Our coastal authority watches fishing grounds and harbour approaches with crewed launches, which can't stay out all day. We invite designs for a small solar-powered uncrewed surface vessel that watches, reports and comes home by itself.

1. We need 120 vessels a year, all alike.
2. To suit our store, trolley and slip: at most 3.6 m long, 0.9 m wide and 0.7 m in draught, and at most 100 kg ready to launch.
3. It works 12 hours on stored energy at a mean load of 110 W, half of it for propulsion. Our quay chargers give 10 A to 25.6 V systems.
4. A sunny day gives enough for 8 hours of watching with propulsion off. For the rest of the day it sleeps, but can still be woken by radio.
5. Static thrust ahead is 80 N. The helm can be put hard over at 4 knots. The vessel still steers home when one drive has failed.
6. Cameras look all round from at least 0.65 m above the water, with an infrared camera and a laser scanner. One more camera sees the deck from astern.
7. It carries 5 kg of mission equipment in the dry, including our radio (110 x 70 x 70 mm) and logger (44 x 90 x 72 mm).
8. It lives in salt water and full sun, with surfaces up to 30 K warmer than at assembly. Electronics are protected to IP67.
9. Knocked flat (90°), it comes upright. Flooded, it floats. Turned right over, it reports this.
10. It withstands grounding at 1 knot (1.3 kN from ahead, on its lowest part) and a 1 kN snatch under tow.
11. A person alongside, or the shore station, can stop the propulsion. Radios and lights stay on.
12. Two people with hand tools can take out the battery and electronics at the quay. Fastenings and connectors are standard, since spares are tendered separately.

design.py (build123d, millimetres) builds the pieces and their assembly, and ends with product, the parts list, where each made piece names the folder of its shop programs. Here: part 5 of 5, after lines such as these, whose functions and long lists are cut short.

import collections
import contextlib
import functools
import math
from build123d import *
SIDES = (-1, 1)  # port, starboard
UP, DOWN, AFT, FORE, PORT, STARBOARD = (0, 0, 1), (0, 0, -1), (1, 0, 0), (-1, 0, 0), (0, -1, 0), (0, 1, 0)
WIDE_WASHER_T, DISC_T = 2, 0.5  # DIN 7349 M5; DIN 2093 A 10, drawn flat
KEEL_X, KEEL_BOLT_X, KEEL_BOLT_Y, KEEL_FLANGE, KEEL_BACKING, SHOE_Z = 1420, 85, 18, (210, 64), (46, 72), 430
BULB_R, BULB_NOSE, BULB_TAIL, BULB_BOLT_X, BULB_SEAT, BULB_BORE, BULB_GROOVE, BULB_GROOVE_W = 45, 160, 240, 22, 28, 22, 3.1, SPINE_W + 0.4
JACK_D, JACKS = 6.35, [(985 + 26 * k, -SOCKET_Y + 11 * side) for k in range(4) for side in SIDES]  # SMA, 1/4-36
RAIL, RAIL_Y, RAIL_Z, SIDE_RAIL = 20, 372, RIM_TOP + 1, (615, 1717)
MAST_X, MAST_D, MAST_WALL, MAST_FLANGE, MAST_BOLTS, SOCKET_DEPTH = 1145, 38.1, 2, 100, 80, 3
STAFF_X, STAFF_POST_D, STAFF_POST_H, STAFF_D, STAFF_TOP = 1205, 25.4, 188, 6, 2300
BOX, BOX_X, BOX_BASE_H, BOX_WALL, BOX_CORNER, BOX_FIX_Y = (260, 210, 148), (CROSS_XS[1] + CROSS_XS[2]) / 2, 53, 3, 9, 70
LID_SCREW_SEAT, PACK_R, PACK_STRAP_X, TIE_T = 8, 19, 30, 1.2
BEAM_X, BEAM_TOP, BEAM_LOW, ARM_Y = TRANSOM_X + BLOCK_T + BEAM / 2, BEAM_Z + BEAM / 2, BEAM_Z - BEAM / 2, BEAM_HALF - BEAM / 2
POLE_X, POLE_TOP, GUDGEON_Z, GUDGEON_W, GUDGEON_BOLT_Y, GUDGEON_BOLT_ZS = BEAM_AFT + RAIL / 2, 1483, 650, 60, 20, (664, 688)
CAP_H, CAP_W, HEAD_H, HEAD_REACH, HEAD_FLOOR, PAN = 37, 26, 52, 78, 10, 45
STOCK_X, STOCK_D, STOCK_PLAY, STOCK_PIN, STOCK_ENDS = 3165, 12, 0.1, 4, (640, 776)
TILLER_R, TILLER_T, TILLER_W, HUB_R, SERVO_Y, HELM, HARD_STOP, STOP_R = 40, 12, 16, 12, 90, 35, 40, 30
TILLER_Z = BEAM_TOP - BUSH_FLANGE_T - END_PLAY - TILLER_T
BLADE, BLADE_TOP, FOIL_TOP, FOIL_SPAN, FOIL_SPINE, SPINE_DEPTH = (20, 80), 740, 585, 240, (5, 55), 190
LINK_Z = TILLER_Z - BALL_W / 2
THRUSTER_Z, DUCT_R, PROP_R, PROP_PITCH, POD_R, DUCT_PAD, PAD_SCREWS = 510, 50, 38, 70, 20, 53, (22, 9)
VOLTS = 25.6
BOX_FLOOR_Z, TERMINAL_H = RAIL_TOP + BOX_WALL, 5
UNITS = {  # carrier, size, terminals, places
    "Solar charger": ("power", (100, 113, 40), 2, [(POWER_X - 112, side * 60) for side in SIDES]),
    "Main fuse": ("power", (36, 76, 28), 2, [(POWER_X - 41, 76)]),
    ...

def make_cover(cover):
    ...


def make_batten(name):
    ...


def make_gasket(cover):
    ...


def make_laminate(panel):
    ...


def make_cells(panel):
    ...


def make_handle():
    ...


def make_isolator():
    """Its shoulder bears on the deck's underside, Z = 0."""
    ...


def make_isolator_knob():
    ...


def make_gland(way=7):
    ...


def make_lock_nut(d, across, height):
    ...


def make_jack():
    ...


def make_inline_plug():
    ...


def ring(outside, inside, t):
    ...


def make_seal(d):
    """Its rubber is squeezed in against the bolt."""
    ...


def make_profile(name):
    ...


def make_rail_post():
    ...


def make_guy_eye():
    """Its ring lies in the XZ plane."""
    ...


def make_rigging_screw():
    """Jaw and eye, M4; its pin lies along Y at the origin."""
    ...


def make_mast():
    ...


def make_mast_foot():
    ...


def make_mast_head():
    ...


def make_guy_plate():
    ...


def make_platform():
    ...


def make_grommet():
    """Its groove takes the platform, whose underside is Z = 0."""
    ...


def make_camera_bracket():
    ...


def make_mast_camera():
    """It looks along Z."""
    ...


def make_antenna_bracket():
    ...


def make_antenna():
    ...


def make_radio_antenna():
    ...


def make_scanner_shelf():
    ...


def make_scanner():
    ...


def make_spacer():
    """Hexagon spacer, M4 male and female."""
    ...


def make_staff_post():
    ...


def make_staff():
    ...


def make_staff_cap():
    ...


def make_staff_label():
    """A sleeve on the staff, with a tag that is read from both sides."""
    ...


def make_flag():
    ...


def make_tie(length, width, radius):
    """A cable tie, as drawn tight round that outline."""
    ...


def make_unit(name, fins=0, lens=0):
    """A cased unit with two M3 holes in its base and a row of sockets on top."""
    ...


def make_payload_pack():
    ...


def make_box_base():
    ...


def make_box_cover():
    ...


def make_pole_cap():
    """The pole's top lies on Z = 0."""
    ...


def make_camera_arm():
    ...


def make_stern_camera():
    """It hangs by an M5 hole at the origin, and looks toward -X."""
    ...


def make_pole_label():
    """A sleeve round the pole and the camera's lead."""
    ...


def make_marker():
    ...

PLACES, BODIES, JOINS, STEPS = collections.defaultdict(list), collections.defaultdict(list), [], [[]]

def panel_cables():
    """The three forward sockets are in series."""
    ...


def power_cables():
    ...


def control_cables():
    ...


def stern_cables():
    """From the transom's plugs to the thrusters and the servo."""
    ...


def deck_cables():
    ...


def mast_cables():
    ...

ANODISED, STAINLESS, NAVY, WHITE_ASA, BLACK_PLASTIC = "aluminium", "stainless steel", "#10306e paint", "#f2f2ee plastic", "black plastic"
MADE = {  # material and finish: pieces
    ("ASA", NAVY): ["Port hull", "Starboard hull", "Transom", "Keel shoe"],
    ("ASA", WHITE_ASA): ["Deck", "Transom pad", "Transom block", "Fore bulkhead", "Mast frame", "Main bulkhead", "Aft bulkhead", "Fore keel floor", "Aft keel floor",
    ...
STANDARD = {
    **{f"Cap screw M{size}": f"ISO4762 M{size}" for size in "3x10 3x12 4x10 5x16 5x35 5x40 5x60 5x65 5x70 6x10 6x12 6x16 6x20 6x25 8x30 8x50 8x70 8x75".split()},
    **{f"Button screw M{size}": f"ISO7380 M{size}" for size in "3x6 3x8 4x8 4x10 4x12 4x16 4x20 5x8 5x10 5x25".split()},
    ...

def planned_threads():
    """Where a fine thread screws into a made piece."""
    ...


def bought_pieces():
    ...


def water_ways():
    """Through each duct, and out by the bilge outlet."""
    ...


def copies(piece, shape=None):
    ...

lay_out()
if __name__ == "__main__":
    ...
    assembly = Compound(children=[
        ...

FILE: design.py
        *copies("Coaxial jack", make_jack()),  # Coaxial jack
        *copies("Jack nut", make_lock_nut(JACK_D, 9, 2.5)),  # Jack nut
        *copies("Isolator", make_isolator()),  # Isolator
        *copies("Isolator knob", make_isolator_knob()),  # Isolator knob
        *copies("Fore cover", make_cover("Fore")),  # Fore cover
        *copies("Fore gasket", make_gasket("Fore")),  # Fore gasket
        *copies("Short batten", make_batten("Short batten")),  # Short batten
        *copies("Long batten", make_batten("Long batten")),  # Long batten
        *copies("Bow panel", make_laminate("Bow")),  # Bow panel
        *copies("Bow cells", make_cells("Bow")),  # Bow cells
        *copies("Fore panel", make_laminate("Fore")),  # Fore panel
        *copies("Fore cells", make_cells("Fore")),  # Fore cells
        *copies("Mid cover", make_cover("Mid")),  # Mid cover
        *copies("Mid gasket", make_gasket("Mid")),  # Mid gasket
        *copies("Mid panel", make_laminate("Mid")),  # Mid panel
        *copies("Mid cells", make_cells("Mid")),  # Mid cells
        *copies("Aft cover", make_cover("Aft")),  # Aft cover
        *copies("Cover handle", make_handle()),  # Cover handle
        *copies("Aft gasket", make_gasket("Aft")),  # Aft gasket
        *copies("Aft panel", make_laminate("Aft")),  # Aft panel
        *copies("Aft cells", make_cells("Aft")),  # Aft cells
        *copies("Mast", make_mast()),  # Mast
        *copies("Mast foot", make_mast_foot()),  # Mast foot
        *copies("Guy plate", make_guy_plate()),  # Guy plate
        *copies("Mast head", make_mast_head()),  # Mast head
        *copies("Platform", make_platform()),  # Platform
        *copies("Grommet", make_grommet()),  # Grommet
        *copies("Camera bracket", make_camera_bracket()),  # Camera bracket
        *copies("Mast camera", make_mast_camera()),  # Mast camera
        *copies("Thermal camera", make_unit("Thermal camera", lens=26)),  # Thermal camera
        *copies("Mast hub", make_unit("Mast hub")),  # Mast hub
        *copies("Compass", make_unit("Compass")),  # Compass
        *copies("Antenna bracket", make_antenna_bracket()),  # Antenna bracket
        *copies("Panel antenna", make_antenna()),  # Panel antenna
        *copies("Radio antenna", make_radio_antenna()),  # Radio antenna
        *copies("Staff post", make_staff_post()),  # Staff post
        *copies("Scanner", make_scanner()),  # Scanner
        *copies("Scanner shelf", make_scanner_shelf()),  # Scanner shelf
        *copies("Spacer M4x45", make_spacer()),  # Spacer M4x45
        *copies("Flagstaff", make_staff()),  # Flagstaff
        *copies("Staff gland", make_gland(STAFF_D)),  # Staff gland
        *copies("Flag", make_flag()),  # Flag
        *copies("Flag tie", make_tie(STAFF_D, STAFF_D, STAFF_D / 2 - 0.01)),  # Flag tie
        *copies("Staff cap", make_staff_cap()),  # Staff cap
        *copies("Staff label", make_staff_label()),  # Staff label
        *copies("Mast tie", make_tie(MAST_D + 12, MAST_D, 19)),  # Mast tie
        *copies("Side rail", make_profile("Side rail")),  # Side rail
        *copies("Rail post", make_rail_post()),  # Rail post
        *copies("Fore rail", make_profile("Fore rail")),  # Fore rail
        *copies("Cross rail", make_profile("Cross rail")),  # Cross rail
        *copies("Box base", make_box_base()),  # Box base
        *copies("Payload pack", make_payload_pack()),  # Payload pack
        *copies("Logger", make_unit("Logger")),  # Logger
        *copies("Pack tie", make_tie(*(size - 2 * TIE_T for size in UNITS["Payload pack"][1][1:]), PACK_R)),  # Pack tie
        *copies("Sealing washer M5", make_seal(5)),  # Sealing washer M5
        *copies("Box cover", make_box_cover()),  # Box cover
        *copies("Guy eye", make_guy_eye()),  # Guy eye
        *copies("Rigging screw", make_rigging_screw()),  # Rigging screw
        *copies("Inline plug", make_inline_plug()),  # Inline plug
        *copies("Pole cap", make_pole_cap()),  # Pole cap
        *copies("Marker", make_marker()),  # Marker
        *copies("Pole label", make_pole_label()),  # Pole label
        *copies("Camera arm", make_camera_arm()),  # Camera arm
        *copies("Disc spring", ring(10, 5.2, DISC_T)),  # Disc spring
        *copies("Stern camera", make_stern_camera()),  # Stern camera
        *copies("Pole tie", make_tie(RAIL, RAIL + 6, 1.3)),  # Pole tie
        *copies("Button screw M3x6"),  # Button screw M3x6
        *copies("Button screw M3x8"),  # Button screw M3x8
        *copies("Button screw M4x10"),  # Button screw M4x10
        *copies("Button screw M4x12"),  # Button screw M4x12
        *copies("Button screw M4x16"),  # Button screw M4x16
        *copies("Button screw M4x20"),  # Button screw M4x20
        *copies("Button screw M4x8"),  # Button screw M4x8
        *copies("Button screw M5x10"),  # Button screw M5x10
        *copies("Button screw M5x25"),  # Button screw M5x25
        *copies("Button screw M5x8"),  # Button screw M5x8
        *copies("Cap screw M3x10"),  # Cap screw M3x10
        *copies("Cap screw M3x12"),  # Cap screw M3x12
        *copies("Cap screw M4x10"),  # Cap screw M4x10
        *copies("Cap screw M5x16"),  # Cap screw M5x16
        *copies("Cap screw M5x35"),  # Cap screw M5x35
        *copies("Cap screw M5x40"),  # Cap screw M5x40
        *copies("Cap screw M5x60"),  # Cap screw M5x60
        *copies("Cap screw M5x65"),  # Cap screw M5x65
        *copies("Cap screw M5x70"),  # Cap screw M5x70
        *copies("Cap screw M6x10"),  # Cap screw M6x10
        *copies("Cap screw M6x12"),  # Cap screw M6x12
        *copies("Cap screw M6x16"),  # Cap screw M6x16
        *copies("Cap screw M6x20"),  # Cap screw M6x20
        *copies("Cap screw M6x25"),  # Cap screw M6x25
        *copies("Cap screw M8x30"),  # Cap screw M8x30
        *copies("Cap screw M8x50"),  # Cap screw M8x50
        *copies("Cap screw M8x70"),  # Cap screw M8x70
        *copies("Cap screw M8x75"),  # Cap screw M8x75
        *copies("Insert M3x5"),  # Insert M3x5
        *copies("Insert M4x8"),  # Insert M4x8
        *copies("Insert M5x10"),  # Insert M5x10
        *copies("Link rod M5x55"),  # Link rod M5x55
        *copies("Lock nut M4"),  # Lock nut M4
        *copies("Lock nut M5"),  # Lock nut M5
        *copies("Lock nut M6"),  # Lock nut M6
        *copies("Lock nut M8"),  # Lock nut M8
        *copies("Nut M5"),  # Nut M5
        *copies("Set screw M3x3"),  # Set screw M3x3
        *copies("Stud M5x70"),  # Stud M5x70
        *copies("Tapping screw 2.9x13"),  # Tapping screw 2.9x13
        *copies("Tapping screw 2.9x9.5"),  # Tapping screw 2.9x9.5
        *copies("Thin nut M5"),  # Thin nut M5
        *copies("Tie rod M5x242"),  # Tie rod M5x242
        *copies("Washer M5"),  # Washer M5
        *copies("Washer M8"),  # Washer M8
    ])

    product = {
        "name": "Solar uncrewed surface vessel, 3 m",
        "yearly": 120,
        "pieces": {
            **{name: {"folder": name.lower().replace(" ", "_"), "material": material, "finish": finish,
                      **({"threads": planned_threads()[name]} if name in planned_threads() else {})} for (material, finish), names in MADE.items() for name in names},
            **{name: {"bought": code, **({} if "Insert" in name else {"material": "stainless steel 316", "finish": STAINLESS})} for name, code in STANDARD.items()},
            **bought_pieces()},
        "bodies": {"hull": [], **BODIES},  # stop button, isolator knob and rigging screws stand with the hull, as set for running
        # Screws in metal that have no lock nut are set in thread locker, and rivet nuts and the screws through the box's floor in sealant; neither is listed
        # Deck fittings and glands seal by their own O-rings, which are not drawn
        "joins": JOINS,
        "joints": [
            {"name": "port propeller", "type": "hinge", "on": "hull", "moves": "port propeller", "at": [BEAM_X, -ARM_Y, THRUSTER_Z], "axis": AFT},
            {"name": "starboard propeller", "type": "hinge", "on": "hull", "moves": "starboard propeller", "at": [BEAM_X, ARM_Y, THRUSTER_Z], "axis": FORE},
            {"name": "steering", "type": "hinge", "on": "hull", "moves": "horn", "at": [STOCK_X, SERVO_Y, TILLER_Z], "axis": UP, "range": [-HELM, HELM]},
            {"name": "link", "type": "hinge", "on": "horn", "moves": "link", "at": [STOCK_X - TILLER_R, SERVO_Y, LINK_Z], "axis": UP},  # both rod ends are balls
            {"name": "rudder", "type": "hinge", "on": "hull", "moves": "rudder", "at": [STOCK_X, 0, TILLER_Z], "axis": UP},
            {"name": "camera pan", "type": "hinge", "on": "hull", "moves": "stern camera", "at": [POLE_X, 0, POLE_TOP + CAP_H], "axis": UP, "range": [-PAN, PAN],
             "holds_by": ["Pole cap-1", "Camera arm-1"]}],
        "stops": [{"joint": "camera pan", "at": end * PAN, "between": ["Camera arm-1", "Pole cap-1"]} for end in SIDES],
        "loops": [{"between": ["link", "rudder"], "at": [STOCK_X - TILLER_R, 0, LINK_Z], "axis": UP}],
        "drives": [
            *({"joint": joint, "by": [f"Motor stator-{k}", f"Motor rotor-{k}"], "rated": 0.4, "peak": 0.6, "speed": 18000} for k, joint in ((1, "port propeller"), (2, "starboard propeller"))),
            {"joint": "steering", "by": ["Servo case-1", "Servo output-1"], "rated": 6, "peak": 10, "speed": 30}],
        "tools": [{"on": "Box base-1", "at": [BOX_X, 0, BOX_FLOOR_Z], "payload_kg": 5}],
        "balances": True,  # it floats 2.2 degrees by the stern and rights itself from 115 degrees of heel; on so wide and flat a deck it stays upside down; ashore it needs a cradle
        # Rails. The 25.6 V 60 Ah battery feeds the charge bar through the 40 A fuse; the isolator lies between that bar and the bus bar, which has no other source:
        #   charge bar, always live, 2 x 1.5 mm2 fused at 15 A: charger 1 (10 A, aft panel), charger 2 (10 A; bow, fore and mid panels in series), and the shore
        #     charger's deck socket 3 (10 A); 2 x 0.5 mm2 fused at 3 A: the bilge pump (1 A), which switches itself
        #   drive, 25.6 V 22 A, 4 mm2 fused at 30: bus bar, contactor, drive fuses; from these 2 x 1.5 mm2 fused at 15 to each speed controller (10 A at peak), and
        #     3 x 1.5 mm2 on by a transom plug to its stator; the servo (2 A at peak; its encoder is inside it) has a 3 A fuse, and power and CAN in one cable
        #   board, 25.6 V 4 A, 2 x 1 mm2 fused at 7.5: fused branches to the converter, and to the stop loop and the 5 V; the leak probe is its input;
        #     the supply's lead ends in a JST VH plug and the converter's in a Molex Mini-Fit Jr., so that the two can't be swapped
        #   stop loop, 0.13 A: board, deck socket 1, deck-edge cable, stop button (normally closed), remote stop relay, contactor coil, watchdog transistor
        #   5 V 1 A, from the board, on in sleep and after a stop, 0.82 A at most: the autopilot, which feeds and reads the compass with its GNSS (by a starboard
        #     deck socket), the modem and the receiver, feeds the bow light, and commands controllers and servo by CAN; so it holds station, reports and is woken
        #   12 V 6 A, from the converter, which the board switches off to sleep: computer, router and network switch; the switch powers the mast hub (four cameras,
        #     infrared camera, scanner), the midship box and the stern camera over their data cables
        #   coaxial leads: the router's to both panel antennas, the payload radio's to the starboard one, the modem's to the port one, the receiver's to the antenna
        #     between them; the modem's own antenna, which stands clear of the water in a capsized hull, reports a capsize
        # From the battery to the drive fuses the leads are single cores of 4 mm2; every other lead carries both poles in one sheath.
        "cables": [*power_cables(), *panel_cables(), *control_cables(), *stern_cables(), *deck_cables(), *mast_cables()],
        "order": STEPS[0],
        "show": [
            {"move": {"port propeller": 1080, "starboard propeller": 1080}, "seconds": 1.5, "steady": True},
            {"move": {"port propeller": 2160, "starboard propeller": 2520, "steering": HELM}, "seconds": 1.5, "steady": True},
            {"move": {"port propeller": 3960, "starboard propeller": 3600, "steering": -HELM}, "seconds": 2.4, "steady": True},
            {"move": {"port propeller": 5040, "starboard propeller": 4680, "steering": 0}, "seconds": 1.2, "steady": True}],
        # Half of the 110 W drives the boat; the rest feeds sensors, radios and computers. Asleep it draws 4.5 W, and a sunny day's 0.7 kWh gives 11 hours on watch.
        "spec": {"grams": 75000, "volts": VOLTS, "watts": 110, "run_hours": 12, "flows": water_ways(), "loads": [
            {"on": "Nozzle-1", "newtons": 40, "way": FORE, "at": [BEAM_X, -ARM_Y, THRUSTER_Z]},  # full thrust
            {"on": "Rudder foil-1", "newtons": 60, "way": PORT, "at": [STOCK_X, 0, FOIL_TOP - FOIL_SPAN / 2]},  # hard over at 4 knots
            {"on": "Ballast half-2", "newtons": 110, "way": PORT, "at": [KEEL_X, BULB_R, BULB_R]},  # knocked flat
            {"on": "Ballast half-1", "newtons": 1300, "way": AFT, "at": [KEEL_X - BULB_NOSE, 0, BULB_R]},  # aground at 1 knot
            {"on": "Ring eye-1", "newtons": 1000, "way": FORE}]},  # a snatch on the tow line
    }
